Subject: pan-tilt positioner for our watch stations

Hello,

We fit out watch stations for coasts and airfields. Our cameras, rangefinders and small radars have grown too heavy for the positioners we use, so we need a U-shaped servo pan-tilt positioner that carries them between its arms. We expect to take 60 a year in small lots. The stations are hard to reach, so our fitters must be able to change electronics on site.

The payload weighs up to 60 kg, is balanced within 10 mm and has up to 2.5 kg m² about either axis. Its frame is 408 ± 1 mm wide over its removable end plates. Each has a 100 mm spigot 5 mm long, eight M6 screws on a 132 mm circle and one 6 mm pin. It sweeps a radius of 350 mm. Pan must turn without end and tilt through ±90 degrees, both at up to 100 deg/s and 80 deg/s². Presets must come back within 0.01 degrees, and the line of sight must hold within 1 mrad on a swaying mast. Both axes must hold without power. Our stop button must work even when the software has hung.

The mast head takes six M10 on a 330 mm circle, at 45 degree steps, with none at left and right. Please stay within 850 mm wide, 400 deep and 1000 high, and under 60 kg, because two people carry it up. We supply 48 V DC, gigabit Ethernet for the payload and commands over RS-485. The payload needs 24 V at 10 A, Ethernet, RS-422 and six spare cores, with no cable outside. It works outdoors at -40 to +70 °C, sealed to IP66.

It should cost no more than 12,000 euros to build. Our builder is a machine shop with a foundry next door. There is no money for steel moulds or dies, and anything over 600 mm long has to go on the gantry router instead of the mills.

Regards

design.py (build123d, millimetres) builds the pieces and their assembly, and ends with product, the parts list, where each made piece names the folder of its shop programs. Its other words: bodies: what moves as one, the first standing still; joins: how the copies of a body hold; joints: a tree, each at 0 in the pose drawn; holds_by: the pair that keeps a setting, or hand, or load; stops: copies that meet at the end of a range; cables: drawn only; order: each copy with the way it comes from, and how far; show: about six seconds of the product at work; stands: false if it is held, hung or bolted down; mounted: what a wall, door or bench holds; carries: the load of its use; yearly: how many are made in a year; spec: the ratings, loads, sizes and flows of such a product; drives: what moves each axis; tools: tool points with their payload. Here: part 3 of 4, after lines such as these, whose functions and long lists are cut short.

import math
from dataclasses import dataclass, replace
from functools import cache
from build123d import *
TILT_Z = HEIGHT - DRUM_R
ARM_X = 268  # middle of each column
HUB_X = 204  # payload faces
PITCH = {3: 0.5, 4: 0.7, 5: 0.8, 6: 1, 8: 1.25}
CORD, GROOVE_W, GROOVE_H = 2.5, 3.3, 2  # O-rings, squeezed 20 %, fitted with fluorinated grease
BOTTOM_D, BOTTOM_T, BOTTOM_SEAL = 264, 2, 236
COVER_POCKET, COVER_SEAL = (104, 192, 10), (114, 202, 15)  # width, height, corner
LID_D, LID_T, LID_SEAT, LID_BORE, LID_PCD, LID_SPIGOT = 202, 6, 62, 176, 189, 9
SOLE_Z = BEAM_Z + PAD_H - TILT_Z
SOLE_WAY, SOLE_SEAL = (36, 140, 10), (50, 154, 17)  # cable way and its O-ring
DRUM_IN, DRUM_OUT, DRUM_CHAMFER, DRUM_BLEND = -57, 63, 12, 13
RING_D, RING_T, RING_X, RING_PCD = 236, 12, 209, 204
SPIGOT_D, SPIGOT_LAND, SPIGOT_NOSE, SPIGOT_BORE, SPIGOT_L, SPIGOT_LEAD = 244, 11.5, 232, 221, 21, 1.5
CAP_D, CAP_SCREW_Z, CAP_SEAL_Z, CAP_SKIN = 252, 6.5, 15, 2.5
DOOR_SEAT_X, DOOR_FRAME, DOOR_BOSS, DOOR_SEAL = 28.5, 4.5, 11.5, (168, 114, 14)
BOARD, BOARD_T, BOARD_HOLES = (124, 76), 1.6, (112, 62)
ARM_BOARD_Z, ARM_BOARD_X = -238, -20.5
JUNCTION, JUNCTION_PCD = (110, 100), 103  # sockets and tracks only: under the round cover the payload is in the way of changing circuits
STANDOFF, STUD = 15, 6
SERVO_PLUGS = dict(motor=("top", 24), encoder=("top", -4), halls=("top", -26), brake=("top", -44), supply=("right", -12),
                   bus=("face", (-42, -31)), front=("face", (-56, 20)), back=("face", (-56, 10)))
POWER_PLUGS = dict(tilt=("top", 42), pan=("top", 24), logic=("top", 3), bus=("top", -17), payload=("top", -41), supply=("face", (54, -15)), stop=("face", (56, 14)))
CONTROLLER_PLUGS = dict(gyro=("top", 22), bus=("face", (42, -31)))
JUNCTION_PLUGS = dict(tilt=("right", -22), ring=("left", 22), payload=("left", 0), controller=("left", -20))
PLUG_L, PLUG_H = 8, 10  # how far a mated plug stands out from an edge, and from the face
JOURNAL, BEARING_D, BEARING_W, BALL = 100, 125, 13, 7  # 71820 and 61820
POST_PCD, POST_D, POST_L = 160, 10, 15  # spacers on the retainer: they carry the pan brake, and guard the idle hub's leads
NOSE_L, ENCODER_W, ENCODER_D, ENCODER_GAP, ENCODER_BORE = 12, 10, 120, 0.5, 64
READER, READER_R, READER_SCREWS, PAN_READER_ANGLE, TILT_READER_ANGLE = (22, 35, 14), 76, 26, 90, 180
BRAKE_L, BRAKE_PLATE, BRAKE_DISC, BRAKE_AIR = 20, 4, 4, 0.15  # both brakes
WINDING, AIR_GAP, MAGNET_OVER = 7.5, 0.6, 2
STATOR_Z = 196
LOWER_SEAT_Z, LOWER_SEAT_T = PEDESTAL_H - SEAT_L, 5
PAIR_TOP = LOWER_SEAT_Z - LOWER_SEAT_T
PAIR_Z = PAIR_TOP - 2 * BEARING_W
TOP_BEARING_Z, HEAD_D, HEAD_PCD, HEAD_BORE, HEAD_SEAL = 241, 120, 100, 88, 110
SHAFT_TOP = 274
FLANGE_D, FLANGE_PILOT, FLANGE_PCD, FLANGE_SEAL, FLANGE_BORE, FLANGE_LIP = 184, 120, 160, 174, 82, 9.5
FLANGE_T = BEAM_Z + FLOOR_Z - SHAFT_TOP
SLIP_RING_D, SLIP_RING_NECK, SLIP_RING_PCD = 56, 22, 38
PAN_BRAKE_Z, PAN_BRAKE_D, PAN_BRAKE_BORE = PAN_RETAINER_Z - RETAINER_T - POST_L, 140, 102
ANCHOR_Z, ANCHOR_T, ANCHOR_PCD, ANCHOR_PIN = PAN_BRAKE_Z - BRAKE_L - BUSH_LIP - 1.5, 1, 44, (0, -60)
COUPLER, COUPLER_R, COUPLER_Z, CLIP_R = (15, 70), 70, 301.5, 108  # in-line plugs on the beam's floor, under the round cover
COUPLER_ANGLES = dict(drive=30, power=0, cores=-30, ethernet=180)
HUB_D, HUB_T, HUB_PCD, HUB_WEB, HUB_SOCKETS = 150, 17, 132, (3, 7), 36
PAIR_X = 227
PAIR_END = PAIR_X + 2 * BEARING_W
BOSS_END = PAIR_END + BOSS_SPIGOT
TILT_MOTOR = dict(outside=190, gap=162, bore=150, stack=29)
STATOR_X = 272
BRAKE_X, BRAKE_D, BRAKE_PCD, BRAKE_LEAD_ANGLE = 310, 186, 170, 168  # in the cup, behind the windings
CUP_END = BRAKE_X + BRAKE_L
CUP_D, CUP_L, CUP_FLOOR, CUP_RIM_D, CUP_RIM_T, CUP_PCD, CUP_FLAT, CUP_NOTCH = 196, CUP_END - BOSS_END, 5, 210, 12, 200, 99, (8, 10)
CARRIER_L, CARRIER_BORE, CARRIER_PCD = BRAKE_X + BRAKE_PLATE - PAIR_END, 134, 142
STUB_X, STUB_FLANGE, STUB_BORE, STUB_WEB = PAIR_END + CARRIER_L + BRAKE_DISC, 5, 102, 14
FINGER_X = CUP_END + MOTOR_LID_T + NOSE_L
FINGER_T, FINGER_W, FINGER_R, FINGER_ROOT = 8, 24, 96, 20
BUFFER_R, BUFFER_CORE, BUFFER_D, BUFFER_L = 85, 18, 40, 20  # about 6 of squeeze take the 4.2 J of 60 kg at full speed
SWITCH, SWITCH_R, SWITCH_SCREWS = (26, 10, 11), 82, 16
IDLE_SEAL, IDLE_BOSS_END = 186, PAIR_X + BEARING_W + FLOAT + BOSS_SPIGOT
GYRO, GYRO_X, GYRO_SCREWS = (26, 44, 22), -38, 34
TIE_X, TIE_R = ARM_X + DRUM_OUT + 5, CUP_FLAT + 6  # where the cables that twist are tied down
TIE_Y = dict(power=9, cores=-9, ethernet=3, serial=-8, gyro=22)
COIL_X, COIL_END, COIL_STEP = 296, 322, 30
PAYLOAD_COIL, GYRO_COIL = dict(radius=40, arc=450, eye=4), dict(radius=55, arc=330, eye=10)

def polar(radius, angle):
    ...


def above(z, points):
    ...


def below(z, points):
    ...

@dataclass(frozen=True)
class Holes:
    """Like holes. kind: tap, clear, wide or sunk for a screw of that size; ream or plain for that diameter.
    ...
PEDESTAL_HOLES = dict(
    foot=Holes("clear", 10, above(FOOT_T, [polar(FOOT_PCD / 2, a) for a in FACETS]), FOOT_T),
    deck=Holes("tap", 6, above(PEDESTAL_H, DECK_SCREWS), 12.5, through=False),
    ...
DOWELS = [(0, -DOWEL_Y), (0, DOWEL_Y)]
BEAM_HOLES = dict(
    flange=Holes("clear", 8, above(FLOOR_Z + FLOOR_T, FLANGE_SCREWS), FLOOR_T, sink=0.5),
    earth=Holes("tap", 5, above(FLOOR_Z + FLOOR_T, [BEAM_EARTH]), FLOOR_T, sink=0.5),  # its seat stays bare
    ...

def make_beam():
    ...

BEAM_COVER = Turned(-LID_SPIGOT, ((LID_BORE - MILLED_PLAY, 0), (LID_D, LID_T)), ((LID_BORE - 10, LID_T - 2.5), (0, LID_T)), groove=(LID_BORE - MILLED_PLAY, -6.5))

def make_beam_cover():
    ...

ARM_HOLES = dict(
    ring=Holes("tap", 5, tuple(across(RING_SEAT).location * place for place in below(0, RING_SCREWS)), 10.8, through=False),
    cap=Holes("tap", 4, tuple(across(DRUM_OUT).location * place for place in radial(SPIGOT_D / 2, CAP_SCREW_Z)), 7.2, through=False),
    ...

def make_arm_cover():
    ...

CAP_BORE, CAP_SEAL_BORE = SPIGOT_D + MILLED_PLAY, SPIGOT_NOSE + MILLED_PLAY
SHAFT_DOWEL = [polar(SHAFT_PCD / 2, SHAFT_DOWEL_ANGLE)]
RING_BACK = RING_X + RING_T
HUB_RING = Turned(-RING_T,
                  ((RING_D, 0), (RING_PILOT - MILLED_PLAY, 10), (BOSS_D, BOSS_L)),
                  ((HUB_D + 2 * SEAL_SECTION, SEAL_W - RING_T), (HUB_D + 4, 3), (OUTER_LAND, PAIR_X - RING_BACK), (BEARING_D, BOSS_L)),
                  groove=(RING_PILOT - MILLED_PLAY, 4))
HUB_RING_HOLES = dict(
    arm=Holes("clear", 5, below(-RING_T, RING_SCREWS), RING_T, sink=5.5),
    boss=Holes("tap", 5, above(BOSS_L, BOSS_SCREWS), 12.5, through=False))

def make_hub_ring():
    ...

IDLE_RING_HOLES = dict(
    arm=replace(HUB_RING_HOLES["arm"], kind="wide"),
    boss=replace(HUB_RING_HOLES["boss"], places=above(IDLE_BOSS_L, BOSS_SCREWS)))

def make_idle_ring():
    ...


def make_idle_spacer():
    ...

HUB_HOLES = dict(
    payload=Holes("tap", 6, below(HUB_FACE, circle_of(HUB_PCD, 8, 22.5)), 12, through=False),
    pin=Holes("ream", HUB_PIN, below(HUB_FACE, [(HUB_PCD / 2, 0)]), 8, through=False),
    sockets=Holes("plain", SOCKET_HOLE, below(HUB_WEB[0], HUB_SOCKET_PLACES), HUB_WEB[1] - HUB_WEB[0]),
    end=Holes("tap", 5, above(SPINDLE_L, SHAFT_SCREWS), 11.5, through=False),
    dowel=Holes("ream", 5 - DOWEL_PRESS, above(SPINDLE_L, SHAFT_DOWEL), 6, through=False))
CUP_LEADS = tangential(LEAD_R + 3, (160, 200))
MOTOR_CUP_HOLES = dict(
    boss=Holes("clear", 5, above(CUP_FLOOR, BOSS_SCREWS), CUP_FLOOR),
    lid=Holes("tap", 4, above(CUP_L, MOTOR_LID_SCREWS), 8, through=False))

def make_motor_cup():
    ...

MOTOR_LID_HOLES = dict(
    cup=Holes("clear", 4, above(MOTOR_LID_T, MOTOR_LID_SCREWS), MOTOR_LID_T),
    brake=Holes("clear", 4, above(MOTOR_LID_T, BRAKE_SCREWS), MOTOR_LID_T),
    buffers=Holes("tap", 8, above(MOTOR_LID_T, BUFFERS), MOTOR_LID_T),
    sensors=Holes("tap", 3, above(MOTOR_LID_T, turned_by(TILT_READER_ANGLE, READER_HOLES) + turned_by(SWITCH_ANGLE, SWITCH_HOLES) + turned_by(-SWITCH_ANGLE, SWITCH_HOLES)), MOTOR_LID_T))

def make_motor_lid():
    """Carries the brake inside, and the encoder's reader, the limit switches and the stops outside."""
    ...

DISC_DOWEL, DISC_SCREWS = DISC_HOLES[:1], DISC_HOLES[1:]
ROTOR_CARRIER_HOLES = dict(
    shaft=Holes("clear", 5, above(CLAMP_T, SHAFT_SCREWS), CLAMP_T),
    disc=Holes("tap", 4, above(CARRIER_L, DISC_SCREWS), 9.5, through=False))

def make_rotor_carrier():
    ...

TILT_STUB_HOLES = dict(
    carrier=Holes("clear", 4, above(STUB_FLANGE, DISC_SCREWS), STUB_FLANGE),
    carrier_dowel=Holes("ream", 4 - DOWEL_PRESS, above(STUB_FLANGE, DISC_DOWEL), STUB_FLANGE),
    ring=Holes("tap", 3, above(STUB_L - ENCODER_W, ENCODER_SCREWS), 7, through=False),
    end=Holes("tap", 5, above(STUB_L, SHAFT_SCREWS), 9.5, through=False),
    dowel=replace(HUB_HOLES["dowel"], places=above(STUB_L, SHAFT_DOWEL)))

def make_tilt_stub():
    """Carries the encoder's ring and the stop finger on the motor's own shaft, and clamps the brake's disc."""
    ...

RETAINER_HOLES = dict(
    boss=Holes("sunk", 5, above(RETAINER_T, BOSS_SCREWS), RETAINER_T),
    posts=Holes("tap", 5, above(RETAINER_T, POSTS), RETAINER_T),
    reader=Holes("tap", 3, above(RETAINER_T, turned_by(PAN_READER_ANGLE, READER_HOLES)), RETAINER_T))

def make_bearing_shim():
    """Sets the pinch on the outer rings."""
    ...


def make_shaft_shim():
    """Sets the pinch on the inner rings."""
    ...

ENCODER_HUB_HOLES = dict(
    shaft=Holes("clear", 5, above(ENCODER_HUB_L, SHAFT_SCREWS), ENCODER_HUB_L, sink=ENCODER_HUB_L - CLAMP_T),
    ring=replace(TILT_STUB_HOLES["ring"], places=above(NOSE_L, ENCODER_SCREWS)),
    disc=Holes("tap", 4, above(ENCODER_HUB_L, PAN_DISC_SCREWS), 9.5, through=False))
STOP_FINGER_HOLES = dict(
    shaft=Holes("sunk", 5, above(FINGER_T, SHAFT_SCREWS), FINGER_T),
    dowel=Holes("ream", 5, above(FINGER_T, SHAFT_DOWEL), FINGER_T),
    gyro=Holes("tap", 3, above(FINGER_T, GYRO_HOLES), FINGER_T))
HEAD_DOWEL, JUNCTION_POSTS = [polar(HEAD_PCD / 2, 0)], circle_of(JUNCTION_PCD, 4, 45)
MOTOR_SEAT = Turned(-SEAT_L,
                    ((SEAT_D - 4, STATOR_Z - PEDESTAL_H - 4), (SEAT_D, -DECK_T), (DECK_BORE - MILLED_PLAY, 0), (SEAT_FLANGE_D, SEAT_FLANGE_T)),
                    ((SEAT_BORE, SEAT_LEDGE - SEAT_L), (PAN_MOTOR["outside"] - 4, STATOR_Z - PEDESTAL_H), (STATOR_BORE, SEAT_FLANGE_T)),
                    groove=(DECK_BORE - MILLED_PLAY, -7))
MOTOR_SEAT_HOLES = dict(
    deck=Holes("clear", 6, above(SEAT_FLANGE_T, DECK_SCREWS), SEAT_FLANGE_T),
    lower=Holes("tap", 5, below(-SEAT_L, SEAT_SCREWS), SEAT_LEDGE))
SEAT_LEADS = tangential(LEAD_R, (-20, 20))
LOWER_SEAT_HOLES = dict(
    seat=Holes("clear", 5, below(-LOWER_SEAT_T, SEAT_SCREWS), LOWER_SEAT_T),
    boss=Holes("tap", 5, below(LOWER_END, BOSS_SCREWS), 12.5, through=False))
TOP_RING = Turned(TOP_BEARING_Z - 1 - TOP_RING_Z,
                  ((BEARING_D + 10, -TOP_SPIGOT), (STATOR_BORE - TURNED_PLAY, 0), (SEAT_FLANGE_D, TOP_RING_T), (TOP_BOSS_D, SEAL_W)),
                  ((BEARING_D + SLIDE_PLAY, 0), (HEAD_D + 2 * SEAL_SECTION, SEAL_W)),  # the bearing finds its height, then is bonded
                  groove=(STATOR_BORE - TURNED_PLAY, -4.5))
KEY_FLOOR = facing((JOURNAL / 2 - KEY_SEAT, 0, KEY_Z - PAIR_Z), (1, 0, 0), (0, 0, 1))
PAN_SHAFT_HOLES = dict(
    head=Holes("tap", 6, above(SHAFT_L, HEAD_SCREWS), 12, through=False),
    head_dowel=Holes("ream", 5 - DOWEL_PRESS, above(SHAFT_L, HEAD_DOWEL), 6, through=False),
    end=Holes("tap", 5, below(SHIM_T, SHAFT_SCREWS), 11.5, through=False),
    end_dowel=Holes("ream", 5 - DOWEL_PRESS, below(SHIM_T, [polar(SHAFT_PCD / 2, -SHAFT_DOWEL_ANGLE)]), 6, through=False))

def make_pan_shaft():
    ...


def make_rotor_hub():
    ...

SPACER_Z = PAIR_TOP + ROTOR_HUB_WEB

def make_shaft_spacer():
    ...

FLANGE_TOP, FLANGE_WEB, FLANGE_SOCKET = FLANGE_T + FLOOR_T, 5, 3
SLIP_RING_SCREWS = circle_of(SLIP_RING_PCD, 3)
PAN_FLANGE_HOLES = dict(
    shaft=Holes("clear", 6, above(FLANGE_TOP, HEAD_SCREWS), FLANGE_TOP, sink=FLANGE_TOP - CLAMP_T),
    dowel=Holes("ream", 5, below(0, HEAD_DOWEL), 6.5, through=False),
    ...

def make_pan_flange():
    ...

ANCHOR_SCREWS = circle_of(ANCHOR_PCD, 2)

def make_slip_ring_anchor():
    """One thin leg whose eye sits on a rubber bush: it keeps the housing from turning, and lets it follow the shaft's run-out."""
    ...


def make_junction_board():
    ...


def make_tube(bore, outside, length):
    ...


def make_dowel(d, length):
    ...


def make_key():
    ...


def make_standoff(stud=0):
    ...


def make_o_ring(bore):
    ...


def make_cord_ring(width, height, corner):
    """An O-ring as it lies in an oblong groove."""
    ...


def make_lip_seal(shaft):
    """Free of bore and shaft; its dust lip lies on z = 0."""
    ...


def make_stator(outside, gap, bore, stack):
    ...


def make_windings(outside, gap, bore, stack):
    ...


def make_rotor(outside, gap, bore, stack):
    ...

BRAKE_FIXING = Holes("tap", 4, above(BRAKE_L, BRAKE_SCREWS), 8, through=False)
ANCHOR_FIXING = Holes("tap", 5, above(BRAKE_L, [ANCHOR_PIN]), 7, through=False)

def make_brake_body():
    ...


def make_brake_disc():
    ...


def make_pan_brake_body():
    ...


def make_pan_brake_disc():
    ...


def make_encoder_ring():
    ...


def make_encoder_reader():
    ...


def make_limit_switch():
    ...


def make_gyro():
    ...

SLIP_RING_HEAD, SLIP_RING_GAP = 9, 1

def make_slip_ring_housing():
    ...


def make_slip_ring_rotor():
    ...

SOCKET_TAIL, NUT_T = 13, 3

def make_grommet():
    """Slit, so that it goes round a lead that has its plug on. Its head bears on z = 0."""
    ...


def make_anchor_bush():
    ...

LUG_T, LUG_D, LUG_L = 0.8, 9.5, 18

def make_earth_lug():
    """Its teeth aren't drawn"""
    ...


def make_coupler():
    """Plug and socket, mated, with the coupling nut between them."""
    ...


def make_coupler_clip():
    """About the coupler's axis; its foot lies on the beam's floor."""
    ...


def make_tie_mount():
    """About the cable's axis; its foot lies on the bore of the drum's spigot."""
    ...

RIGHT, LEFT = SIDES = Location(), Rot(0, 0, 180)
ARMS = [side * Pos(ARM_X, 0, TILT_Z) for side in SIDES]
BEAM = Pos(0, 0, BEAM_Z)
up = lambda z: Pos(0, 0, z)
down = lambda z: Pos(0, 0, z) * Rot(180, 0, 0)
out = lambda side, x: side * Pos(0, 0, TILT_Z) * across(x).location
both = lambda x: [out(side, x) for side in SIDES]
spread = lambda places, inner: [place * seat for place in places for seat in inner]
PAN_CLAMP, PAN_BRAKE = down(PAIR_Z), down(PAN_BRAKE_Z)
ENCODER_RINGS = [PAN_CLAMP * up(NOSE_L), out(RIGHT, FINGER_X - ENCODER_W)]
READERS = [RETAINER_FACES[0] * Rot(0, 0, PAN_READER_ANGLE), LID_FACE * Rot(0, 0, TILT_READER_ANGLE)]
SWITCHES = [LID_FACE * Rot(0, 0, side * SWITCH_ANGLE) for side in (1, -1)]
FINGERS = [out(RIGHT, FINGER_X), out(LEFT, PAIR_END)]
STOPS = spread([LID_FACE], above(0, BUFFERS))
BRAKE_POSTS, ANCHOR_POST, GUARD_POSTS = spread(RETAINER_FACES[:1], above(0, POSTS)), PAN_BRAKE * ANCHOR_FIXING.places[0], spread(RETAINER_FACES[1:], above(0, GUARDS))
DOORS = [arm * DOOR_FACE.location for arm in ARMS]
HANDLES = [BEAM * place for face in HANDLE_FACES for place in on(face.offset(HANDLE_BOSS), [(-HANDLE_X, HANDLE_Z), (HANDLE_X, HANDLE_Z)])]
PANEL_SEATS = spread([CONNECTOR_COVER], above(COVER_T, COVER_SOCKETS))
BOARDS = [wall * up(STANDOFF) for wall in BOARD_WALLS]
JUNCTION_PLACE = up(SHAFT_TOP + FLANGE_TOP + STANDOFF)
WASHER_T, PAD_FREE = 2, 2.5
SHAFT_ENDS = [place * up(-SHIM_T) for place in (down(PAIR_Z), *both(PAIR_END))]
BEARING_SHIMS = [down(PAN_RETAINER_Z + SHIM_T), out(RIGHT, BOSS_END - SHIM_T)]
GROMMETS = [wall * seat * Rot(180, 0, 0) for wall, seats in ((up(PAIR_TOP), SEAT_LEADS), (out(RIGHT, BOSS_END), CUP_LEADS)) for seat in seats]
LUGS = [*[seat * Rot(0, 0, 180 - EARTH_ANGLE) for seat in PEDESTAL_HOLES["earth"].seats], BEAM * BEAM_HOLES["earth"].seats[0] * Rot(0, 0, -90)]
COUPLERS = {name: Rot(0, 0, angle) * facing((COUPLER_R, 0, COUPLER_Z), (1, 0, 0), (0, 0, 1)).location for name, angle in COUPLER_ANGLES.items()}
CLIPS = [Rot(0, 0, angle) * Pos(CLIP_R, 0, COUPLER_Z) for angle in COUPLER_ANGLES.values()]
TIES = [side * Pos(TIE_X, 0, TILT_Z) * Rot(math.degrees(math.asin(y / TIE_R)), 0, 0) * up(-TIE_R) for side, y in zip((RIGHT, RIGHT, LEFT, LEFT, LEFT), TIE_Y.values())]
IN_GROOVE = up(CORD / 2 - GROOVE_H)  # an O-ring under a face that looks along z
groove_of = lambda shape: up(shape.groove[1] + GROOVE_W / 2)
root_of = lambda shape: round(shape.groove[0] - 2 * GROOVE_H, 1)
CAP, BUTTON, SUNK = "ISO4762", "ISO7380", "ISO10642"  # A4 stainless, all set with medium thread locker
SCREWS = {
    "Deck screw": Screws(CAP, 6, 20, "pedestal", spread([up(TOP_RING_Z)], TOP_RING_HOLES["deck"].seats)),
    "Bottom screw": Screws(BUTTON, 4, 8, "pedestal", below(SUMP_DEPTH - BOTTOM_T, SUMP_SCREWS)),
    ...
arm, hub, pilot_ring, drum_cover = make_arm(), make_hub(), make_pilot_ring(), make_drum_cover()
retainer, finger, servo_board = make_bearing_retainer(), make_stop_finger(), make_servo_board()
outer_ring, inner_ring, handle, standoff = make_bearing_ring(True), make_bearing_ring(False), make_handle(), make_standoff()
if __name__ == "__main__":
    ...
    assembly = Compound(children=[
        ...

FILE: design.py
        *[place * make_encoder_ring() for place in ENCODER_RINGS],  # Encoder ring
        *[place * make_encoder_reader() for place in READERS],  # Encoder reader
        up(PAIR_Z) * make_pan_shaft(),  # Pan shaft-1
        up(PAIR_Z) * KEY_FLOOR.location * make_key(),  # Key-1
        up(PAIR_TOP) * make_rotor_hub(),  # Rotor hub-1
        up(SPACER_Z) * make_shaft_spacer(),  # Shaft spacer-1
        up(SHAFT_TOP) * make_pan_flange(),  # Pan flange-1
        up(SHAFT_TOP + FLANGE_T) * IN_GROOVE * make_o_ring(FLANGE_SEAL),  # Pan flange seal-1
        up(SHAFT_TOP) * IN_GROOVE * make_o_ring(HEAD_SEAL),  # Pan shaft seal-1
        Pos(*HEAD_DOWEL[0], SHAFT_TOP - 6) * make_dowel(5, 12),  # Shaft dowel-1
        *[place * Pos(*SHAFT_DOWEL[0], -6) * make_dowel(5, 12) for place in (*SHAFT_ENDS, FINGERS[0])],  # Shaft dowel
        *[place * make_shaft_shim() for place in SHAFT_ENDS],  # Shaft shim
        *[place * make_bearing_shim() for place in BEARING_SHIMS],  # Bearing shim
        *[place * make_grommet() for place in GROMMETS],  # Grommet
        *[place * make_tie_mount() for place in TIES],  # Tie mount
        up(ANCHOR_Z) * make_slip_ring_housing(),  # Slip ring housing-1
        up(SHAFT_TOP) * make_slip_ring_rotor(),  # Slip ring rotor-1
        down(ANCHOR_Z) * make_slip_ring_anchor(),  # Slip ring anchor-1
        down(ANCHOR_Z) * Pos(ANCHOR_PIN) * make_anchor_bush(),  # Anchor bush-1
        *[place * make_tube(5.3, POST_D, POST_L) for place in (*BRAKE_POSTS, ANCHOR_POST, *GUARD_POSTS)],  # Post
        PAN_BRAKE * make_pan_brake_body(),  # Pan brake body-1
        PAN_BRAKE * make_pan_brake_disc(),  # Pan brake disc-1
        *[place * make_earth_lug() for place in LUGS],  # Earth lug
        *[place * make_coupler() for place in list(COUPLERS.values())[:2]],  # Power coupler
        *[place * make_coupler() for place in list(COUPLERS.values())[2:]],  # Data coupler
        *[place * make_coupler_clip() for place in CLIPS],  # Coupler clip
        BEAM * make_beam(),  # Beam-1
        BEAM * up(LID_SEAT) * make_beam_cover(),  # Beam cover-1
        BEAM * up(LID_SEAT) * groove_of(BEAM_COVER) * make_o_ring(root_of(BEAM_COVER)),  # Beam cover seal-1
        *[place * make_standoff(STUD) for place in above(SHAFT_TOP + FLANGE_TOP, JUNCTION_POSTS)],  # Junction standoff
        JUNCTION_PLACE * make_junction_board(),  # Junction board-1
        *[place * handle for place in HANDLES],  # Handle
        *[place * arm for place in ARMS],  # Arm
        *[place * up(SOLE_Z) * IN_GROOVE * make_cord_ring(*SOLE_SEAL) for place in ARMS],  # Arm seal
        *[place * make_dowel(6, 12) for place in spread(ARMS, above(SOLE_Z - 6, DOWELS))],  # Arm dowel
        *[door * IN_GROOVE * make_cord_ring(*DOOR_SEAL) for door in DOORS],  # Arm cover seal
        *[door * make_arm_cover() for door in DOORS],  # Arm cover
        out(RIGHT, RING_BACK) * make_hub_ring(),  # Hub ring-1
        out(LEFT, RING_BACK) * make_idle_ring(),  # Idle ring-1
        out(RIGHT, RING_BACK) * groove_of(HUB_RING) * make_o_ring(root_of(HUB_RING)),  # Hub ring seal-1
        out(LEFT, RING_BACK) * IN_GROOVE * make_o_ring(IDLE_SEAL),  # Idle ring seal-1
        out(LEFT, PAIR_X + BEARING_W) * make_idle_spacer(),  # Idle spacer-1
        *[place * make_lip_seal(HUB_D) for place in both(RING_X)],  # Hub lip seal
        *[place * hub for place in both(PAIR_X)],  # Hub
        *[place * pilot_ring for place in both(HUB_X)],  # Pilot ring
        *[place * drum_cover for place in both(ARM_X + DRUM_OUT)],  # Drum cover
        *[place * make_o_ring(CAP_SEAL_BORE + 2 * GROOVE_H - 2 * CORD) for place in both(ARM_X + DRUM_OUT + CAP_SEAL_Z + GROOVE_W / 2)],  # Drum cover seal
        out(RIGHT, BOSS_END) * make_motor_cup(),  # Motor cup-1
        out(RIGHT, PAIR_END) * make_rotor_carrier(),  # Rotor carrier-1
        out(RIGHT, STATOR_X) * make_stator(**TILT_MOTOR),  # Tilt stator-1
        out(RIGHT, STATOR_X) * make_windings(**TILT_MOTOR),  # Tilt windings-1
        out(RIGHT, STATOR_X - MAGNET_OVER) * make_rotor(**TILT_MOTOR),  # Tilt rotor-1
        out(RIGHT, BRAKE_X) * make_brake_body(),  # Brake body-1
        out(RIGHT, BRAKE_X + BRAKE_PLATE) * make_brake_disc(),  # Brake disc-1
        out(RIGHT, PAIR_END + CARRIER_L) * Pos(*DISC_DOWEL[0], -5) * make_dowel(4, 14),  # Stub dowel-1
        out(RIGHT, STUB_X) * make_tilt_stub(),  # Tilt stub-1
        out(RIGHT, CUP_END) * make_motor_lid(),  # Motor lid-1
        *[place * finger for place in FINGERS],  # Stop finger
        FINGERS[1] * up(FINGER_T) * make_gyro(),  # Gyro-1
        *[place * make_limit_switch() for place in SWITCHES],  # Limit switch
        *[place * make_tube(8.4, BUFFER_CORE, BUFFER_L) for place in STOPS],  # Stop post
        *[place * make_tube(BUFFER_CORE, BUFFER_D, BUFFER_L) for place in STOPS],  # Stop buffer
        *[place * up(BUFFER_L) * make_tube(8.4, 24, WASHER_T) for place in STOPS],  # Stop washer
        *SCREWS["Deck screw"].copies(),  # Deck screw
        *SCREWS["Bottom screw"].copies(),  # Bottom screw
        *SCREWS["Side cover screw"].copies(),  # Side cover screw
        *SCREWS["Cover standoff screw"].copies(),  # Cover standoff screw
        *SCREWS["Cover board screw"].copies(),  # Cover board screw
        *SCREWS["Lower seat screw"].copies(),  # Lower seat screw
        *SCREWS["Pan retainer screw"].copies(),  # Pan retainer screw
        *SCREWS["Pan reader screw"].copies(),  # Pan reader screw
        *SCREWS["Pan brake screw"].copies(),  # Pan brake screw
        *SCREWS["Anchor post screw"].copies(),  # Anchor post screw
        *SCREWS["Pedestal earth screw"].copies(),  # Pedestal earth screw
        *SCREWS["Anchor screw"].copies(),  # Anchor screw
        *SCREWS["Pan clamp screw"].copies(),  # Pan clamp screw
        *SCREWS["Pan encoder screw"].copies(),  # Pan encoder screw
        *SCREWS["Pan disc screw"].copies(),  # Pan disc screw
        *SCREWS["Beam earth screw"].copies(),  # Beam earth screw
        *SCREWS["Flange screw"].copies(),  # Flange screw
        *SCREWS["Slip ring screw"].copies(),  # Slip ring screw
        *SCREWS["Beam screw"].copies(),  # Beam screw
        *SCREWS["Junction screw"].copies(),  # Junction screw
        *SCREWS["Beam cover screw"].copies(),  # Beam cover screw
        *SCREWS["Handle screw"].copies(),  # Handle screw
        *SCREWS["Arm bolt"].copies(),  # Arm bolt
        *SCREWS["Arm cover screw"].copies(),  # Arm cover screw
        *SCREWS["Arm standoff screw"].copies(),  # Arm standoff screw
        *SCREWS["Arm board screw"].copies(),  # Arm board screw
        *SCREWS["Hub ring screw"].copies(),  # Hub ring screw
        *SCREWS["Drum cover screw"].copies(),  # Drum cover screw
        *SCREWS["Motor cup screw"].copies(),  # Motor cup screw
        *SCREWS["Motor lid screw"].copies(),  # Motor lid screw
        *SCREWS["Brake screw"].copies(),  # Brake screw
        *SCREWS["Tilt reader screw"].copies(),  # Tilt reader screw
        *SCREWS["Switch screw"].copies(),  # Switch screw
        *SCREWS["Stop screw"].copies(),  # Stop screw
        *SCREWS["Idle retainer screw"].copies(),  # Idle retainer screw
        *SCREWS["Guard screw"].copies(),  # Guard screw
        *SCREWS["Carrier screw"].copies(),  # Carrier screw
        *SCREWS["Brake disc screw"].copies(),  # Brake disc screw
        *SCREWS["Tilt encoder screw"].copies(),  # Tilt encoder screw
        *SCREWS["Finger screw"].copies(),  # Finger screw
        *SCREWS["Idle clamp screw"].copies(),  # Idle clamp screw
        *SCREWS["Gyro screw"].copies(),  # Gyro screw
    ])


# ================================================================ product
def copies(name, first=1, last=None):
    return [f"{name}-{k}" for k in range(first, (last or first) + 1)]


def screws(name):
    return copies(name, 1, len(SCREWS[name].places))


def threads(*groups):
    return [{"male": False, "d": h.size, "pitch": PITCH[h.size], "from": list(p.position), "to": list((p * up(-h.depth)).position)}
            for h in groups if h.kind == "tap" for p in h.places]


def made(name, material, finish, holes=None):
    return {name: {"folder": name.lower().replace(" ", "_"), "material": material, "finish": finish, **({"threads": threads(*holes.values())} if holes else {})}}


def bought(what, material, finish, grams, **more):
    return {"bought": what, "material": material, "finish": finish, "grams": grams, **more}


def thread(male, d, pitch, low, high):
    return {"male": male, "d": d, "pitch": pitch, "from": [0, 0, low], "to": [0, 0, high]}


def o_ring(bore):
    """The next whole size under its groove's."""
    return {"bought": f"ORING {math.floor(bore)}x{CORD}", "material": "silicone", "finish": "red rubber"}


def cord_ring(width, height, corner):
    bore = round(2 * (width + height - 4 * corner) / math.pi + 2 * corner - CORD)
    return bought(f"O-ring {bore} x {CORD}, silicone, laid in an oblong groove", "silicone", "red rubber", round(bore / 55, 1))


def socket(what, d, finish, grams):
    return bought(what, "brass, plated", finish, grams, threads=[thread(True, d, 1.5, -SOCKET_TAIL, 0)])


def nut(d):
    return bought(f"panel nut M{d} x 1.5", "brass, nickel plated", "nickel", round(d / 6 - 0.2, 1), threads=[thread(False, d, 1.5, -NUT_T, 0)])


def screw(s):
    if s.sealing:
        return bought(f"button-head sealing screw M{s.d} x {s.length}, with a silicone O-ring under its head, A4", "stainless steel 316", "stainless steel", 0.7,
                      threads=[thread(True, s.d, PITCH[s.d], 0, -s.length)])
    return {"bought": f"{s.standard} M{s.d}x{s.length}", "material": "stainless steel 316", "finish": "stainless steel" if s.standard != CAP else "dark grey steel"}


CAST, BAR, SHEET, STAINLESS = "aluminium A356", "aluminium 6061-T6", "aluminium 5052-H32", "stainless steel 304"
PAINT, ANODISED = "#d3d5c5 paint", "anodised aluminium"
PAN_MOTOR_NAME = "frameless torque motor 200 x 32, bore 160, 25 N m, 60 N m peak, 48 V, 5 A, 12 A peak, Hall sensors"
TILT_MOTOR_NAME = "frameless torque motor 190 x 29, bore 150, 20 N m, 50 N m peak, 48 V, 4.5 A, 11 A peak, Hall sensors"
ANGULAR_NAME, RADIAL_NAME = "thin section bearing 100 x 125 x 13, angular contact 71820, paired back to back", "deep-groove ball bearing 61820-2RZ C3, bore 100, outside 125, 13 wide"
ENCODER_NAME = "magnetic encoder ring and reader 120, bore 100, absolute 20 bit, 5 V, six fixing holes"
BRAKE_NAME = "spring-applied ring brake 25 N m, 24 V 18 W, outside 186, bore 134, disc on a membrane spring, tapped in its back"
PAN_BRAKE_NAME = "spring-applied ring brake 20 N m, 24 V 18 W, outside 140, bore 60, disc on a membrane spring, four lugs"
SLIP_RING_NAME = f"capsule slip ring {SLIP_RING_D} x {SHAFT_TOP - ANCHOR_Z:.0f}, 30 circuits: 6 x 15 A, gigabit Ethernet, 16 x 2 A"

PIECES = {
    **made("Pedestal", CAST, PAINT, PEDESTAL_HOLES), **made("Beam", CAST, PAINT, BEAM_HOLES), **made("Arm", CAST, PAINT, ARM_HOLES),
    **made("Drive cover", BAR, PAINT), **made("Connector cover", BAR, PAINT), **made("Beam cover", BAR, PAINT), **made("Drum cover", BAR, PAINT),
    **made("Bottom plate", SHEET, PAINT), **made("Arm cover", SHEET, PAINT),
    **made("Motor seat", BAR, ANODISED, MOTOR_SEAT_HOLES), **made("Lower seat", BAR, ANODISED, LOWER_SEAT_HOLES), **made("Top ring", BAR, "black anodised aluminium"),
    **made("Bearing retainer", BAR, ANODISED, RETAINER_HOLES), **made("Encoder hub", BAR, ANODISED, ENCODER_HUB_HOLES),
    **made("Pan shaft", "aluminium 7075-T6", "dark grey anodised aluminium", PAN_SHAFT_HOLES), **made("Rotor hub", BAR, ANODISED), **made("Shaft spacer", BAR, ANODISED),
    **made("Pan flange", BAR, ANODISED, PAN_FLANGE_HOLES), **made("Slip ring anchor", STAINLESS, "stainless steel"),
    **made("Hub ring", BAR, PAINT, HUB_RING_HOLES), **made("Hub", BAR, "#1a1a1d anodised aluminium", HUB_HOLES), **made("Pilot ring", "stainless steel 316", "stainless steel"),
    **made("Idle ring", BAR, PAINT, IDLE_RING_HOLES), **made("Idle spacer", BAR, ANODISED),
    **made("Motor lid", BAR, ANODISED, MOTOR_LID_HOLES), **made("Tilt stub", BAR, ANODISED, TILT_STUB_HOLES),
    **made("Motor cup", BAR, ANODISED, MOTOR_CUP_HOLES), **made("Rotor carrier", BAR, ANODISED, ROTOR_CARRIER_HOLES),
    **made("Bearing shim", STAINLESS, "stainless steel"), **made("Shaft shim", STAINLESS, "stainless steel"),
    **made("Stop finger", BAR, ANODISED, STOP_FINGER_HOLES),
    **made("Power board", "FR4", "green"), **made("Servo board", "FR4", "green"), **made("Junction board", "FR4", "green"), **made("Controller board", "FR4", "green"),
    "Pan stator": bought(PAN_MOTOR_NAME, "laminated silicon steel", "steel", 1650),
    "Pan windings": bought(PAN_MOTOR_NAME, "copper, potted", "copper", 450),
    "Pan rotor": bought(PAN_MOTOR_NAME, "steel ring with neodymium magnets", "nickel", 760),
    "Tilt stator": bought(TILT_MOTOR_NAME, "laminated silicon steel", "steel", 1420),
    "Tilt windings": bought(TILT_MOTOR_NAME, "copper, potted", "copper", 420),
    "Tilt rotor": bought(TILT_MOTOR_NAME, "steel ring with neodymium magnets", "nickel", 660),
    "Angular bearing outer ring": bought(ANGULAR_NAME, "bearing steel", "ground steel", 160),
    "Angular bearing inner ring": bought(ANGULAR_NAME, "bearing steel", "ground steel", 145),
    "Radial bearing outer ring": bought(RADIAL_NAME, "bearing steel", "ground steel", 160),
    "Radial bearing inner ring": bought(RADIAL_NAME, "bearing steel", "ground steel", 145),
    "Encoder ring": bought(ENCODER_NAME, "stainless steel 430", "black", 210),
    "Encoder reader": bought(ENCODER_NAME, "zinc die casting", "zinc", 32),
    "Brake body": bought(BRAKE_NAME, "mild steel S235", "zinc steel", 1060, threads=threads(BRAKE_FIXING)),
    "Brake disc": bought(BRAKE_NAME, "aluminium disc with linings", "black", 110),
    "Pan brake body": bought(PAN_BRAKE_NAME, "mild steel S235", "zinc steel", 910, threads=threads(ANCHOR_FIXING)),
    "Pan brake disc": bought(PAN_BRAKE_NAME, "aluminium disc with linings", "black", 120),
    "Slip ring housing": bought(SLIP_RING_NAME, "aluminium", "black anodised aluminium", 670, threads=threads(Holes("tap", 4, below(0, ANCHOR_SCREWS), 8.5))),
    "Slip ring rotor": bought(SLIP_RING_NAME, "aluminium", "aluminium", 230, threads=threads(Holes("tap", 4, above(0, SLIP_RING_SCREWS), SLIP_RING_HEAD))),
    "Gyro": bought("three-axis MEMS rate gyro, RS-422, 5 V 1.5 W", "aluminium", "orange anodised aluminium", 55),
    "Limit switch": bought("inductive proximity sensor, flat, 24 V, PNP, normally closed, 4 mm on all metals", "PBT", "yellow plastic", 8),
    "Converter": bought("quarter-brick DC-DC converter, 36 to 75 V in, 24 V 12.5 A out, 300 W", "aluminium base plate, potted", "black", 75),
    "Thermal pad": bought("self-adhesive thermal gap pad 58 x 37 x 2.5", "silicone", "blue rubber", 15),
    "Pan lip seal": bought("rotary shaft seal 120 x 140 x 12, type AS, low-temperature FKM", "rubber FKM", "#b59a6a rubber", 85),
    "Hub lip seal": bought("rotary shaft seal 150 x 170 x 12, type AS, low-temperature FKM", "rubber FKM", "#b59a6a rubber", 105),
    "Motor seat seal": o_ring(root_of(MOTOR_SEAT)), "Top ring seal": o_ring(root_of(TOP_RING)), "Pan flange seal": o_ring(FLANGE_SEAL), "Pan shaft seal": o_ring(HEAD_SEAL),
    "Beam cover seal": o_ring(root_of(BEAM_COVER)), "Hub ring seal": o_ring(root_of(HUB_RING)), "Idle ring seal": o_ring(IDLE_SEAL),
    "Drum cover seal": o_ring(CAP_SEAL_BORE + 2 * GROOVE_H - 2 * CORD),
    "Bottom seal": o_ring(BOTTOM_SEAL), "Side cover seal": cord_ring(*COVER_SEAL), "Arm seal": cord_ring(*SOLE_SEAL), "Arm cover seal": cord_ring(*DOOR_SEAL),
    "Supply socket": socket("circular panel socket M20, 48 V 30 A, with earth and two stop-loop pins, IP67", 20, "black", 45),
    "Ethernet socket": socket("circular panel feed-through M12 X, a socket on each side, 8 pins, gigabit Ethernet, IP67", 16, "black", 28),
    "Six-core socket": socket("circular panel feed-through M12 A, a socket on each side, 8 pins, 30 V 2 A, IP67", 16, "black", 28),
    "Payload six-core socket": socket("circular panel socket M12 A, 8 pins, 30 V 2 A, IP67, with moulded lead", 16, "nickel", 21),
    "Payload power socket": socket("circular panel socket M12 T, 4 pins, 63 V 12 A, IP67, with moulded lead", 16, "nickel", 21),
    "Payload serial socket": socket("circular panel socket M12 A, 5 pins, 60 V 4 A, IP67, with moulded lead", 16, "nickel", 21),
    "Payload Ethernet socket": socket("circular panel socket M12 X, 8 pins, gigabit Ethernet, IP67, with moulded lead", 16, "nickel", 21),
    "Vent": bought("pressure-equalising membrane vent M12 x 1.5, IP68", "PA6", "grey plastic", 3, threads=[thread(True, 12, 1.5, -SOCKET_TAIL, 0)]),
    "Supply socket nut": nut(20), "Socket nut": nut(16), "Vent nut": nut(12),
    "Standoff": bought("hexagon standoff M3 x 15, female-female, 5.5 across flats, brass", "brass", "brass", 2.6,
                       threads=[thread(False, 3, 0.5, 0, STANDOFF / 2), thread(False, 3, 0.5, STANDOFF, STANDOFF / 2)]),
    "Junction standoff": bought("male-female hexagon standoff M3 x 15 + 6, 5.5 across flats, brass", "brass", "brass", 3.3,
                                  threads=[thread(True, 3, 0.5, 0, -STUD), thread(False, 3, 0.5, STANDOFF, STANDOFF - STUD)]),
    "Power coupler": bought("in-line plug and socket M12 T, 4 pins, 63 V 12 A, mated", "PA6", "black plastic", 32),
    "Data coupler": bought("in-line plug and socket M12, 8 pins, shielded, mated; X for Ethernet, A for the six cores", "PA6", "grey plastic", 32),
    "Coupler clip": bought("bonded cable-tie mount 16 x 16 with its tie", "PA6", "black plastic", 1.5),
    "Earth lug": bought("toothed ring terminal M5, for 2.5 mm2", "copper, tinned", "tin", 1.2),
    "Post": bought("aluminium round spacer M5 x 15, plain, outside 10", "aluminium", "aluminium", 2.3),
    "Anchor bush": bought("grooved rubber grommet for a hole of 14 in 1 mm sheet, bore 9.6", "rubber EPDM", "black rubber", 1),
    "Stop post": bought("stainless round spacer M8 x 20, plain, outside 18", "stainless steel 304", "stainless steel", 31),
    "Stop buffer": bought("polyurethane buffer sleeve 18 x 40 x 20, 80 Shore A", "polyurethane rubber", "red rubber", 24),
    "Stop washer": bought("large washer ISO 7093 M8, stainless", "stainless steel 316", "stainless steel", 6.2),
    "Key": bought("parallel key DIN6885 A 6 x 6 x 25, steel C45", "steel C45", "bright steel", 6.7),
    "Shaft dowel": {"bought": "ISO2338 5x12", "material": "stainless steel 316"},
    "Stub dowel": {"bought": "ISO2338 4x14", "material": "stainless steel 316"},
    "Arm dowel": {"bought": "ISO2338 6x12", "material": "stainless steel 316"},
    "Handle": bought("bridge handle, hole spacing 100, for M6, glass-filled polyamide, 1000 N", "PA6-GF30", "black plastic", 62),
    "Grommet": bought("slit push-in cable grommet for a slot of 17 x 10, bore 6.5", "rubber EPDM", "black rubber", 1.2),
    "Tie mount": bought("bonded cable-tie mount 14 x 8 with its tie", "PA6", "black plastic", 0.5),
    **{name: screw(s) for name, s in SCREWS.items()},
}

screws_on = lambda body: [copy for name, s in SCREWS.items() if s.body == body for copy in screws(name)]
pairs = lambda *names: [copy for name in names for copy in copies(name, 1, 2)]
ones = lambda *names: [f"{name}-1" for name in names]
YOKE = [
    *ones("Pan shaft", "Key", "Rotor hub", "Pan rotor", "Shaft spacer", "Pan flange", "Pan flange seal", "Encoder hub", "Encoder ring", "Pan brake disc", "Slip ring rotor",
          "Radial bearing inner ring", "Beam", "Beam cover", "Beam cover seal", "Junction board", "Controller board", "Motor cup", "Motor lid", "Tilt stator", "Tilt windings",
          "Brake body", "Pan shaft seal", "Shaft shim", "Hub ring", "Hub ring seal", "Idle ring", "Idle ring seal"),
    *pairs("Angular bearing inner ring", "Shaft dowel", "Arm", "Arm seal", "Arm cover seal", "Arm cover", "Hub lip seal", "Drum cover",
           "Drum cover seal", "Limit switch", "Stop post", "Stop buffer", "Stop washer", "Power coupler", "Data coupler"),
    *copies("Angular bearing outer ring", 3, 4), *copies("Handle", 1, 4), *copies("Arm dowel", 1, 4), *copies("Coupler clip", 1, 4),
    *copies("Grommet", 3, 4), *copies("Tie mount", 1, 5), *copies("Junction standoff", 1, 4), *copies("Standoff", 9, 16), *copies("Post", 6, 7),
    "Radial bearing outer ring-2", "Bearing shim-2", "Servo board-2", "Bearing retainer-2", "Encoder reader-2", "Earth lug-3", *screws_on("yoke")]
DRIVEN_HUB = [
    *ones("Hub", "Pilot ring", "Rotor carrier", "Tilt rotor", "Brake disc", "Stub dowel", "Tilt stub", "Stop finger", "Payload six-core socket", "Payload power socket"),
    *copies("Angular bearing inner ring", 3, 4), *copies("Socket nut", 3, 4), "Encoder ring-2", "Shaft dowel-3", "Shaft dowel-5", "Shaft shim-2", *screws_on("driven hub")]
IDLE_HUB = [
    "Hub-2", "Pilot ring-2", "Stop finger-2", *ones("Idle spacer", "Gyro", "Payload serial socket", "Payload Ethernet socket"),
    "Radial bearing inner ring-2", *copies("Socket nut", 5, 6), "Shaft dowel-4", "Shaft shim-3", *screws_on("idle hub")]

TOP, UNDER = [0, 0, 1], [0, 0, -1]


def put(names, way, travel):
    return {"put": [names] if isinstance(names, str) else names, "from": way, "travel": travel}


def start(name):
    return {"put": [name]}


def stretch(name):
    """An O-ring is stretched or folded into its groove; "opened" is the nearest word"""
    return {"put": [name], "in_place": "opened"}


def drive_in(name, part=0, of=1):
    """The steps for one share of a set of screws, each along its own axis."""
    s, ways = SCREWS[name], {}
    count = len(s.places) // of
    for k in range(part * count, (part + 1) * count):
        way = (s.places[k] * up(1)).position - s.places[k].position
        ways.setdefault(tuple(round(v, 4) + 0 for v in way), []).append(f"{name}-{k + 1}")
    return [put(names, list(way), s.length + 15) for way, names in ways.items()]


def bearing(kind, k, way, travel):
    return put([f"{kind} bearing outer ring-{k}", f"{kind} bearing inner ring-{k}"], way, travel)


def cover_steps(k, name, board, fittings):
    outside, inside = [1 - 2 * k, 0, 0], [2 * k - 1, 0, 0]
    return [{"group": name.lower(), "steps": [
        start(f"{name}-1"), put(f"Side cover seal-{k + 1}", inside, 10), *fittings(outside, inside),
        put(copies("Standoff", 4 * k + 1, 4 * k + 4), inside, 30), *drive_in("Cover standoff screw", k, 2), put(board, inside, 30), *drive_in("Cover board screw", k, 2)]},
        put(f"@{name.lower()}", outside, 60), *drive_in("Side cover screw", k, 2)]

def arm_steps(k, sockets, ring, board, bearings, inner_parts):
    """An arm is wired and closed on the bench; its leads hang out of the sole, with their plugs."""
    n, outside, inside = k + 1, [1 - 2 * k, 0, 0], [2 * k - 1, 0, 0]
    return [
        {"group": f"hub {n}", "steps": [start(f"Hub-{n}"), put(f"Pilot ring-{n}", inside, 20), put(sockets, inside, 45),
                                        put(copies("Socket nut", 2 * k + 3, 2 * k + 4), outside, 30), put(f"Shaft dowel-{k + 3}", outside, 15)]},
        {"group": f"hub unit {n}", "steps": [start(f"{ring}-1"), stretch(f"{ring} seal-1"), put(f"Hub lip seal-{n}", inside, 20), put(f"@hub {n}", inside, 60),
                                             *bearings(outside), put(f"Shaft shim-{n + 1}", outside, 15)]},
        {"group": f"drum cover {n}", "steps": [start(f"Drum cover-{n}"), stretch(f"Drum cover seal-{n}")]},
        {"group": f"arm {n}", "steps": [
            start(f"Arm-{n}"), put(f"@hub unit {n}", inside, 70), *drive_in("Hub ring screw", k, 2), *inner_parts(outside),
            put(copies("Standoff", 4 * k + 9, 4 * k + 12), outside, 60), *drive_in("Arm standoff screw", k, 2), put(board, outside, 50), *drive_in("Arm board screw", k, 2),
            put(f"Arm cover seal-{n}", outside, 30), put(f"Arm cover-{n}", outside, 30), *drive_in("Arm cover screw", k, 2),
            put(f"@drum cover {n}", outside, 40), *drive_in("Drum cover screw", k, 2)]},
        put(f"Arm seal-{n}", TOP, 10), put(copies("Arm dowel", 2 * k + 1, 2 * k + 2), TOP, 20), put(f"@arm {n}", TOP, 30),
        *[{"put": copies("Arm bolt", 10 * k + 5 * row + 1, 10 * k + 5 * row + 5), "path": [[0, 0, 40], [80 * way[0], 0, 0]]} for row, way in enumerate((inside, outside))]]


def under_the_roof(name, angle, lift):
    """Down through the beam's round opening, and outward along its floor."""
    inward = [round(-v, 2) + 0 for v in polar(CLIP_R, angle)]
    return {"put": [name], "path": [*([[0, 0, lift]] if lift else []), [*inward, 0], [0, 0, 70]]}


COUPLER_COPIES = pairs("Power coupler", "Data coupler")
ORDER = [
    start("Pedestal-1"),
    # the spindle stands on its head until its stack is clamped
    {"group": "pan spindle", "steps": [
        start("Pan shaft-1"), put("Shaft dowel-1", TOP, 15), put("Shaft dowel-2", UNDER, 15), bearing("Radial", 1, UNDER, 150), put("Shaft spacer-1", UNDER, 140),
        put("Key-1", [1, 0, 0], 15), put("Rotor hub-1", UNDER, 140)]},
    {"group": "pan stator", "steps": [
        start("Motor seat-1"), stretch("Motor seat seal-1"), put(["Pan stator-1", "Pan windings-1"], TOP, 80),
        put("Lower seat-1", UNDER, 20), *drive_in("Lower seat screw"), put(copies("Grommet", 1, 2), UNDER, 45)]},
    {"group": "top ring", "steps": [start("Top ring-1"), stretch("Top ring seal-1"), put("Pan lip seal-1", TOP, 20)]},
    {"group": "anchor", "steps": [start("Slip ring anchor-1"), put("Anchor bush-1", UNDER, 10)]},
    {"group": "pan unit", "steps": [
        start("@pan spindle"), put("@pan stator", UNDER, 150), bearing("Angular", 1, UNDER, 40), bearing("Angular", 2, UNDER, 30),
        put("Bearing shim-1", UNDER, 15), put("Bearing retainer-1", UNDER, 20), *drive_in("Pan retainer screw"), put("Shaft shim-1", UNDER, 20),
        put("Encoder hub-1", UNDER, 30), *drive_in("Pan clamp screw"),
        put("Pan rotor-1", TOP, 100),  # the magnets go in last, along the hub that the bearings now hold
        put("Encoder ring-1", UNDER, 20), *drive_in("Pan encoder screw"), put("Encoder reader-1", UNDER, 25), *drive_in("Pan reader screw"),
        put(copies("Post", 1, 4), UNDER, 30), put(["Pan brake body-1", "Pan brake disc-1"], UNDER, 30), *drive_in("Pan brake screw"), *drive_in("Pan disc screw"),
        put("@top ring", TOP, 50), put("Pan shaft seal-1", TOP, 15), put("Pan flange-1", TOP, 25), *drive_in("Flange screw"),
        put(["Slip ring housing-1", "Slip ring rotor-1"], UNDER, 220), *drive_in("Slip ring screw"),
        put("Post-5", UNDER, 30), *drive_in("Anchor post screw"), put("@anchor", UNDER, 30), *drive_in("Anchor screw")]},
    put("@pan unit", TOP, 210), *drive_in("Deck screw"),
    # each cover is plugged up while it is held off; its loops are then laid from below
    *cover_steps(0, "Drive cover", "Servo board-1", lambda outside, inside: [put("Vent-1", outside, 20), put("Vent nut-1", inside, 20)]),
    {"group": "power board", "steps": [start("Power board-1"), put("Converter-1", [-1, 0, 0], 20)]},
    *cover_steps(1, "Connector cover", "@power board", lambda outside, inside: [
        put(ones("Supply socket", "Ethernet socket", "Six-core socket"), outside, 20), put(["Supply socket nut-1", *pairs("Socket nut")], inside, 20),
        put("Thermal pad-1", inside, 20)]),
    put(pairs("Earth lug"), UNDER, 25), *drive_in("Pedestal earth screw"),
    put("Bottom seal-1", UNDER, 15), put("Bottom plate-1", UNDER, 15), *drive_in("Bottom screw"),
    put("Pan flange seal-1", TOP, 20), put("Beam-1", TOP, 50), *drive_in("Beam screw"), put("Earth lug-3", TOP, 70), *drive_in("Beam earth screw"),
    *[under_the_roof(f"Coupler clip-{k}", angle, 14) for k, angle in enumerate(COUPLER_ANGLES.values(), 1)],
    {"group": "motor cup", "steps": [start("Motor cup-1"), put(["Tilt stator-1", "Tilt windings-1"], [1, 0, 0], 80), put(copies("Grommet", 3, 4), [-1, 0, 0], 20)]},
    {"group": "tilt stub", "steps": [
        start("Tilt stub-1"), put("Stub dowel-1", [-1, 0, 0], 15), put("Shaft dowel-5", [1, 0, 0], 15), put("Encoder ring-2", [1, 0, 0], 25), *drive_in("Tilt encoder screw")]},
    *arm_steps(0, ones("Payload six-core socket", "Payload power socket"), "Hub ring", "Servo board-2",
               lambda outside: [bearing("Angular", 3, outside, 40), bearing("Angular", 4, outside, 30), put("Bearing shim-2", outside, 15)], lambda outside: [
        put("@motor cup", outside, 110), *drive_in("Motor cup screw"), put("Rotor carrier-1", outside, 110), *drive_in("Carrier screw"), put("Tilt rotor-1", outside, 90),
        put(["Brake body-1", "Brake disc-1"], outside, 50), put("@tilt stub", outside, 50), *drive_in("Brake disc screw"),
        put("Motor lid-1", outside, 40), *drive_in("Motor lid screw"), *drive_in("Brake screw"), put(copies("Tie mount", 1, 2), outside, 30),
        put("Encoder reader-2", outside, 30), *drive_in("Tilt reader screw"), put(pairs("Limit switch"), outside, 30), *drive_in("Switch screw"),
        put(pairs("Stop post"), outside, 30), put(pairs("Stop buffer"), outside, 30), put(pairs("Stop washer"), outside, 20), *drive_in("Stop screw"),
        put("Stop finger-1", outside, 20), *drive_in("Finger screw")]),
    # the idle ring's screws, which stay in reach between the arms, get their torque on the mandrel once both arms stand
    *arm_steps(1, ones("Payload serial socket", "Payload Ethernet socket"), "Idle ring", "Controller board-1",
               lambda outside: [bearing("Radial", 2, outside, 40), put("Idle spacer-1", outside, 30)], lambda outside: [
        put("Bearing retainer-2", outside, 120), *drive_in("Idle retainer screw"), put("Stop finger-2", outside, 110), *drive_in("Idle clamp screw"),
        put(copies("Post", 6, 7), outside, 110), *drive_in("Guard screw"), put("Gyro-1", outside, 100), *drive_in("Gyro screw"), put(copies("Tie mount", 3, 5), outside, 30)]),
    *[under_the_roof(name, angle, 0) for name, angle in zip(COUPLER_COPIES, COUPLER_ANGLES.values())],
    put(copies("Junction standoff", 1, 4), TOP, 70), put("Junction board-1", TOP, 50), *drive_in("Junction screw"),
    {"group": "beam cover", "steps": [start("Beam cover-1"), stretch("Beam cover seal-1")]},
    put("@beam cover", TOP, 20), *drive_in("Beam cover screw"),
    put(copies("Handle", 1, 2), [0, -1, 0], 20), put(copies("Handle", 3, 4), [0, 1, 0], 20), *drive_in("Handle screw"),
]


# ================================================================ harness
def mouths(board, size, plugs):
    """Where the leads leave a board's sockets."""
    def mouth(side, t):
        if side == "face":
            return *t, BOARD_T + PLUG_H - 3
        return *{"right": (size[0] / 2, t), "top": (t, size[1] / 2), "left": (-size[0] / 2, t)}[side], BOARD_T + 3

    return {name: (board * Pos(*mouth(*place))).position for name, place in plugs.items()}


def route(first, *moves):
    """The corners of a run: each move is a point, or the coordinates that change."""
    points = [Vector(first)]
    for move in moves:
        points.append(Vector(*{**dict(zip("xyz", points[-1])), **move}.values()) if isinstance(move, dict) else Vector(move))
    return points


BEND = 3.4  # radius over diameter


def cable(d, colour, *runs, side=RIGHT):
    """Runs, each (body, corners). From one run to the next the cable hangs free."""
    through = []
    for body, corners in runs:
        corners = [(side * Pos(corner)).position for corner in corners]
        ways = [(b - a).normalized() for a, b in zip(corners, corners[1:])]
        through.append((body, corners[0], ways[0]))
        for corner, before, after in zip(corners[1:], ways, ways[1:]):
            cut = BEND * d * math.tan(math.radians(before.get_angle(after)) / 2)
            through += [(body, corner - before * cut, before), (body, corner + after * cut, after)]
        through.append((body, corners[-1], ways[-1]))
    return {"d": d, "finish": f"{colour} rubber", "through": [[body, [round(v, 2) for v in at], [round(v, 4) for v in way]] for body, at, way in through]}


to = dict
POWER, PAN_SERVO = mouths(BOARDS[1], BOARD, POWER_PLUGS), mouths(BOARDS[0], BOARD, SERVO_PLUGS)
TILT_SERVO, MASTER = mouths(BOARDS[2], BOARD, SERVO_PLUGS), mouths(BOARDS[2], BOARD, CONTROLLER_PLUGS)  # the left arm is laid out like the right one
NODE = mouths(JUNCTION_PLACE, JUNCTION, JUNCTION_PLUGS)
SUPPLY, ETHERNET, SIX_CORE = [(seat * up(-SOCKET_TAIL)).position for seat in PANEL_SEATS]
RING_TOP = SHAFT_TOP + FLANGE_WEB
RISER_X, DRUM_X, LOOP_X = ARM_X - 13, ARM_X + 17, FINGER_X + FINGER_T + 3
OVER_BOARD = ARM_X + ARM_BOARD_X + STANDOFF + BOARD_T + PLUG_H
past_cup = lambda y: to(y=y, z=TILT_Z - math.sqrt(TIE_R ** 2 - y ** 2))
SOCKET_X = PAIR_X + HUB_WEB[0] + SOCKET_TAIL


def at_side(unit, r, z):
    return (unit * Pos(r, 0, z)).position


def hung(mouth, d, x, z, spare=0):
    """Off a board on a side cover: straight for the plug's length, in through the hatch, and down to the floor."""
    return mouth, to(y=mouth.Y + math.copysign(PLUG_L + BEND * d + spare, mouth.Y)), to(x=x), to(z=z)


def into_ring(angle, z):
    x, y = polar(8.5, angle)
    return (x, y, z), to(z=ANCHOR_Z)


def into_pan_motor(lead, z):
    x, y, _ = SEAT_LEADS[lead].position
    return (x, y, z), to(z=LOWER_SEAT_Z + 14), (1.12 * x, 1.12 * y, STATOR_Z - WINDING)


def into_lug(k, lead_in):
    return [at_side(LUGS[k], LUG_L + way, 2.7) for way in (lead_in, 0)]


def to_coupler(name, x, y):
    return route((x, y, RING_TOP), to(z=COUPLER_Z), *[at_side(COUPLERS[name], 0, z) for z in (-25, 0)])


def from_coupler(name, side=RIGHT):
    return [at_side(side * COUPLERS[name], 0, COUPLER[1] + z) for z in (0, 20)]


def into_tilt_motor(first, lead):
    height, y, _ = CUP_LEADS[lead].position
    return route(first, to(z=first.Z + 2 * PLUG_L), (RISER_X - 2, -y, TILT_Z - 150), to(z=TILT_Z - 130), to(x=RING_BACK + 14, z=TILT_Z - 106),
                 to(z=TILT_Z + height), to(x=STATOR_X - WINDING))


def to_bus_socket(first, mouth):
    """Along the beam, up the column, and over the board's face."""
    return route(first, to(x=150), to(x=220, y=mouth.Y), to(x=ARM_X + 8), to(z=mouth.Z - 80), to(x=OVER_BOARD + BEND * 4, z=mouth.Z - 40), to(z=mouth.Z), mouth)


def to_switch(name, side, switch, *moves):
    """Through the gap between the lid's rim and the drum's spigot."""
    gap = (CUP_RIM_D + SPIGOT_BORE) / 4
    return route(TILT_SERVO[name], to(x=OVER_BOARD + BEND * 3), *moves, (DRUM_X - 8, 62 * side, TILT_Z - 130), (DRUM_X, 100 * side, TILT_Z - 62),
                 at_side(switch, gap + 4, -45), at_side(switch, gap, -28), *[at_side(switch, r, SWITCH[2] / 2) for r in (gap, SWITCH_R + SWITCH[0] / 2)])


def coil(x, angle, radius, arc, eye):
    """Along the tilt axis, out to the coil, and round it to its inner end, which lies at x and at that angle from the top."""
    def at(x, r, angle):
        height, y = polar(r, angle)
        return x, y, TILT_Z + height

    turns = [at(x + (COIL_END - x) * a / arc, radius, angle + a) for a in range(arc, -1, -COIL_STEP)]
    return *[at(COIL_END + way, eye, angle + arc + 90) for way in (23, 10)], *turns


def to_payload(name, body, socket_z, *beam):
    """Up the column behind the board, through its tie, under the drum cover, and along the axis through a free coil into the hub."""
    socket = (SOCKET_X, 0, TILT_Z + socket_z * HUB_SOCKETS / 2)
    return (("yoke", route(*beam, to(x=215, y=TIE_Y[name]), to(x=RISER_X), to(z=TILT_Z - 185), to(x=DRUM_X, z=TILT_Z - 145), past_cup(TIE_Y[name]),
                           to(x=LOOP_X), to(x=LOOP_X + 5, z=TILT_Z - 36))),
            (body, route(*coil(COIL_X, 150 - 90 * socket_z, **PAYLOAD_COIL), Vector(socket) + Vector(40, 0, 0), socket)))


mirror_of = lambda point: (LEFT * Pos(point)).position
READER_END = ENCODER_D / 2 + ENCODER_GAP + READER[0]
BRAKE_LEAD = out(RIGHT, CUP_END - 6) * Rot(0, 0, BRAKE_LEAD_ANGLE)
GYRO_LEAD = (LEFT * FINGERS[1] * Pos(GYRO_X + GYRO[0] / 2, -16, FINGER_T + GYRO[2] / 2)).position

# Rails
#   48 V, 30 A peak   supply socket, 30 A fuse on the power board; 15 A fuse for the quarter brick, 3 A for the step-down stages
#   48 V drives       through the soft-start switch, which the stop loop holds on, and a 15 A fuse each:
#                     pan 12 A peak (power board to pan servo), tilt 11 A peak (power board, slip ring, coupler, tilt servo)
#   24 V, 12.5 A      quarter-brick converter: payload socket, 10 A, through the slip ring and a coupler
#   24 V, 1 A         step-down stage on the power board: the bus, 0.7 A, which also carries CAN, to all boards and the stop loop
#   24 V run, 2 x 1 A a stage for each axis, through a pole of the stop relay and the bus's fifth core: its brake and gate drivers, 0.85 A
#   5 V and 3.3 V     made from the bus on each board
#   earth             supply socket, earth screw of the pedestal, slip ring, earth screw of the beam; covers and arms lie on bare faces
# Loads and inputs
#   pan motor, its Hall sensors and thermistor, pan encoder, pan brake: pan servo board
#   tilt motor, its Hall sensors and thermistor, tilt encoder, tilt brake, both limit switches: tilt servo board
#   brakes: 24 V, 0.75 A each, shut without current; their 36 W on the 48 V rail are more than the 5 W that a braking motor gives back
#   gyro: controller
#   stop button: outside, in a loop on two pins of the supply socket. Opening it drops the relay, which shuts both brakes and disables
#                both bridges with no processor's help, and by a second way cuts their 48 V; each servo board watches both rails fall
#   commands: RS-485 on two pins of the six-core socket, RS-422 from the payload, both through the junction board to the controller
# Each lead ends in the keyed plug of its socket; the plugs aren't drawn
# The leads from the side covers lie in loops on the pedestal's floor, so that a cover comes off by 100 while it is plugged.
# An arm's leads unplug under the round cover, at the couplers and the junction board.
CABLES = [
    # on the connector cover: supply pair, stop loop
    *[cable(4, colour, ("pedestal", route(SUPPLY + Vector(0, 3.6 * k, -3), to(x=-118), (-118, POWER["supply"].Y + 3.6 * k, POWER["supply"].Z), to(x=POWER["supply"].X))))
      for k, colour in ((-1, "black"), (1, "red"))],
    cable(4, "yellow", ("pedestal", route(SUPPLY + Vector(0, 4, 3), to(x=-132), (-132, POWER["stop"].Y, POWER["stop"].Z), POWER["stop"]))),
    # earth
    cable(3.5, "green", ("pedestal", route(SUPPLY + Vector(0, -4, 3), to(x=-145), (-100, -88, 46), (-25, -85, 22), *into_lug(0, 22)))),
    cable(3.5, "green", ("pedestal", route(*into_lug(1, 25)[::-1], *into_ring(240, 14)))),
    cable(3.5, "green", ("yoke", route((-3, 7, RING_TOP), to(z=COUPLER_Z - 3), *into_lug(2, 8)))),
    # to the pan drive
    cable(5, "red", ("pedestal", route(*hung(POWER["pan"], 5, -117, 29), (-60, 115, 29), to(x=60), (125, PAN_SERVO["supply"].Y, 29),
                                       to(x=PAN_SERVO["supply"].X, z=48), PAN_SERVO["supply"]))),
    cable(4, "violet", ("pedestal", route(*hung(POWER["bus"], 4, -121, 38, 10), (-55, 124, 38), to(x=55), (130, PAN_SERVO["bus"].Y, 38), to(z=PAN_SERVO["bus"].Z), PAN_SERVO["bus"]))),
    cable(6, "orange", ("pedestal", route(*hung(PAN_SERVO["motor"], 6, 110, 45), (115, 42, 45), to(z=122), *into_pan_motor(1, 122)))),
    cable(4, "grey", ("pedestal", route(*hung(PAN_SERVO["halls"], 4, 124, 62), (122, -12, 62), to(z=128), *into_pan_motor(0, 128)))),
    cable(4, "green", ("pedestal", route(*hung(PAN_SERVO["encoder"], 4, 130, 30), (70, -112, 30), to(x=0), *[at_side(READERS[0], r, READER[2] / 2) for r in (112, READER_END)]))),
    cable(4, "white", ("pedestal", route(*hung(PAN_SERVO["brake"], 4, 118, 22), (100, 0, 22), *[at_side(PAN_BRAKE, r, BRAKE_L - 6) for r in (100, PAN_BRAKE_D / 2)]))),
    # to the slip ring: tilt drive, payload supply, bus, Ethernet, six cores
    cable(5, "red", ("pedestal", route(*hung(POWER["tilt"], 5, -124, 20), (-55, 98, 20), *into_ring(120, 20)))),
    cable(5, "black", ("pedestal", route(*hung(POWER["payload"], 5, -110, 52), (-40, 100, 48), (45, 85, 36), *into_ring(60, 30)))),
    cable(4, "violet", ("pedestal", route(*hung(POWER["logic"], 4, -129, 20, 10), (-95, 15, 18), *into_ring(180, 18)))),
    cable(5, "blue", ("pedestal", route(ETHERNET, to(x=-100), (-30, -90, 40), (45, -75, 34), *into_ring(300, 34)))),
    cable(5, "grey", ("pedestal", route(SIX_CORE, to(x=-100), (0, 55, 46), (75, 15, 44), *into_ring(0, 40)))),
    # from the slip ring
    cable(5, "red", ("yoke", to_coupler("drive", 3, 7))),
    cable(5, "black", ("yoke", to_coupler("power", 7.5, 0))),
    cable(5, "grey", ("yoke", to_coupler("cores", 3, -7))),
    cable(5, "blue", ("yoke", to_coupler("ethernet", -7.5, 0))),
    cable(4, "violet", ("yoke", route((0, 0, RING_TOP), to(z=COUPLER_Z + 1), (-45, 35, COUPLER_Z + 1), (-105, 62, COUPLER_Z + 4), NODE["ring"] - Vector(50, 0, 0), NODE["ring"]))),
    # from the couplers
    cable(5, "red", ("yoke", route(*from_coupler("drive"), to(x=215, y=58), to(x=TILT_SERVO["supply"].X), to(z=TILT_Z - 350),
                                   to(y=TILT_SERVO["supply"].Y + PLUG_L + BEND * 5, z=TILT_Z - 300), to(z=TILT_SERVO["supply"].Z), TILT_SERVO["supply"]))),
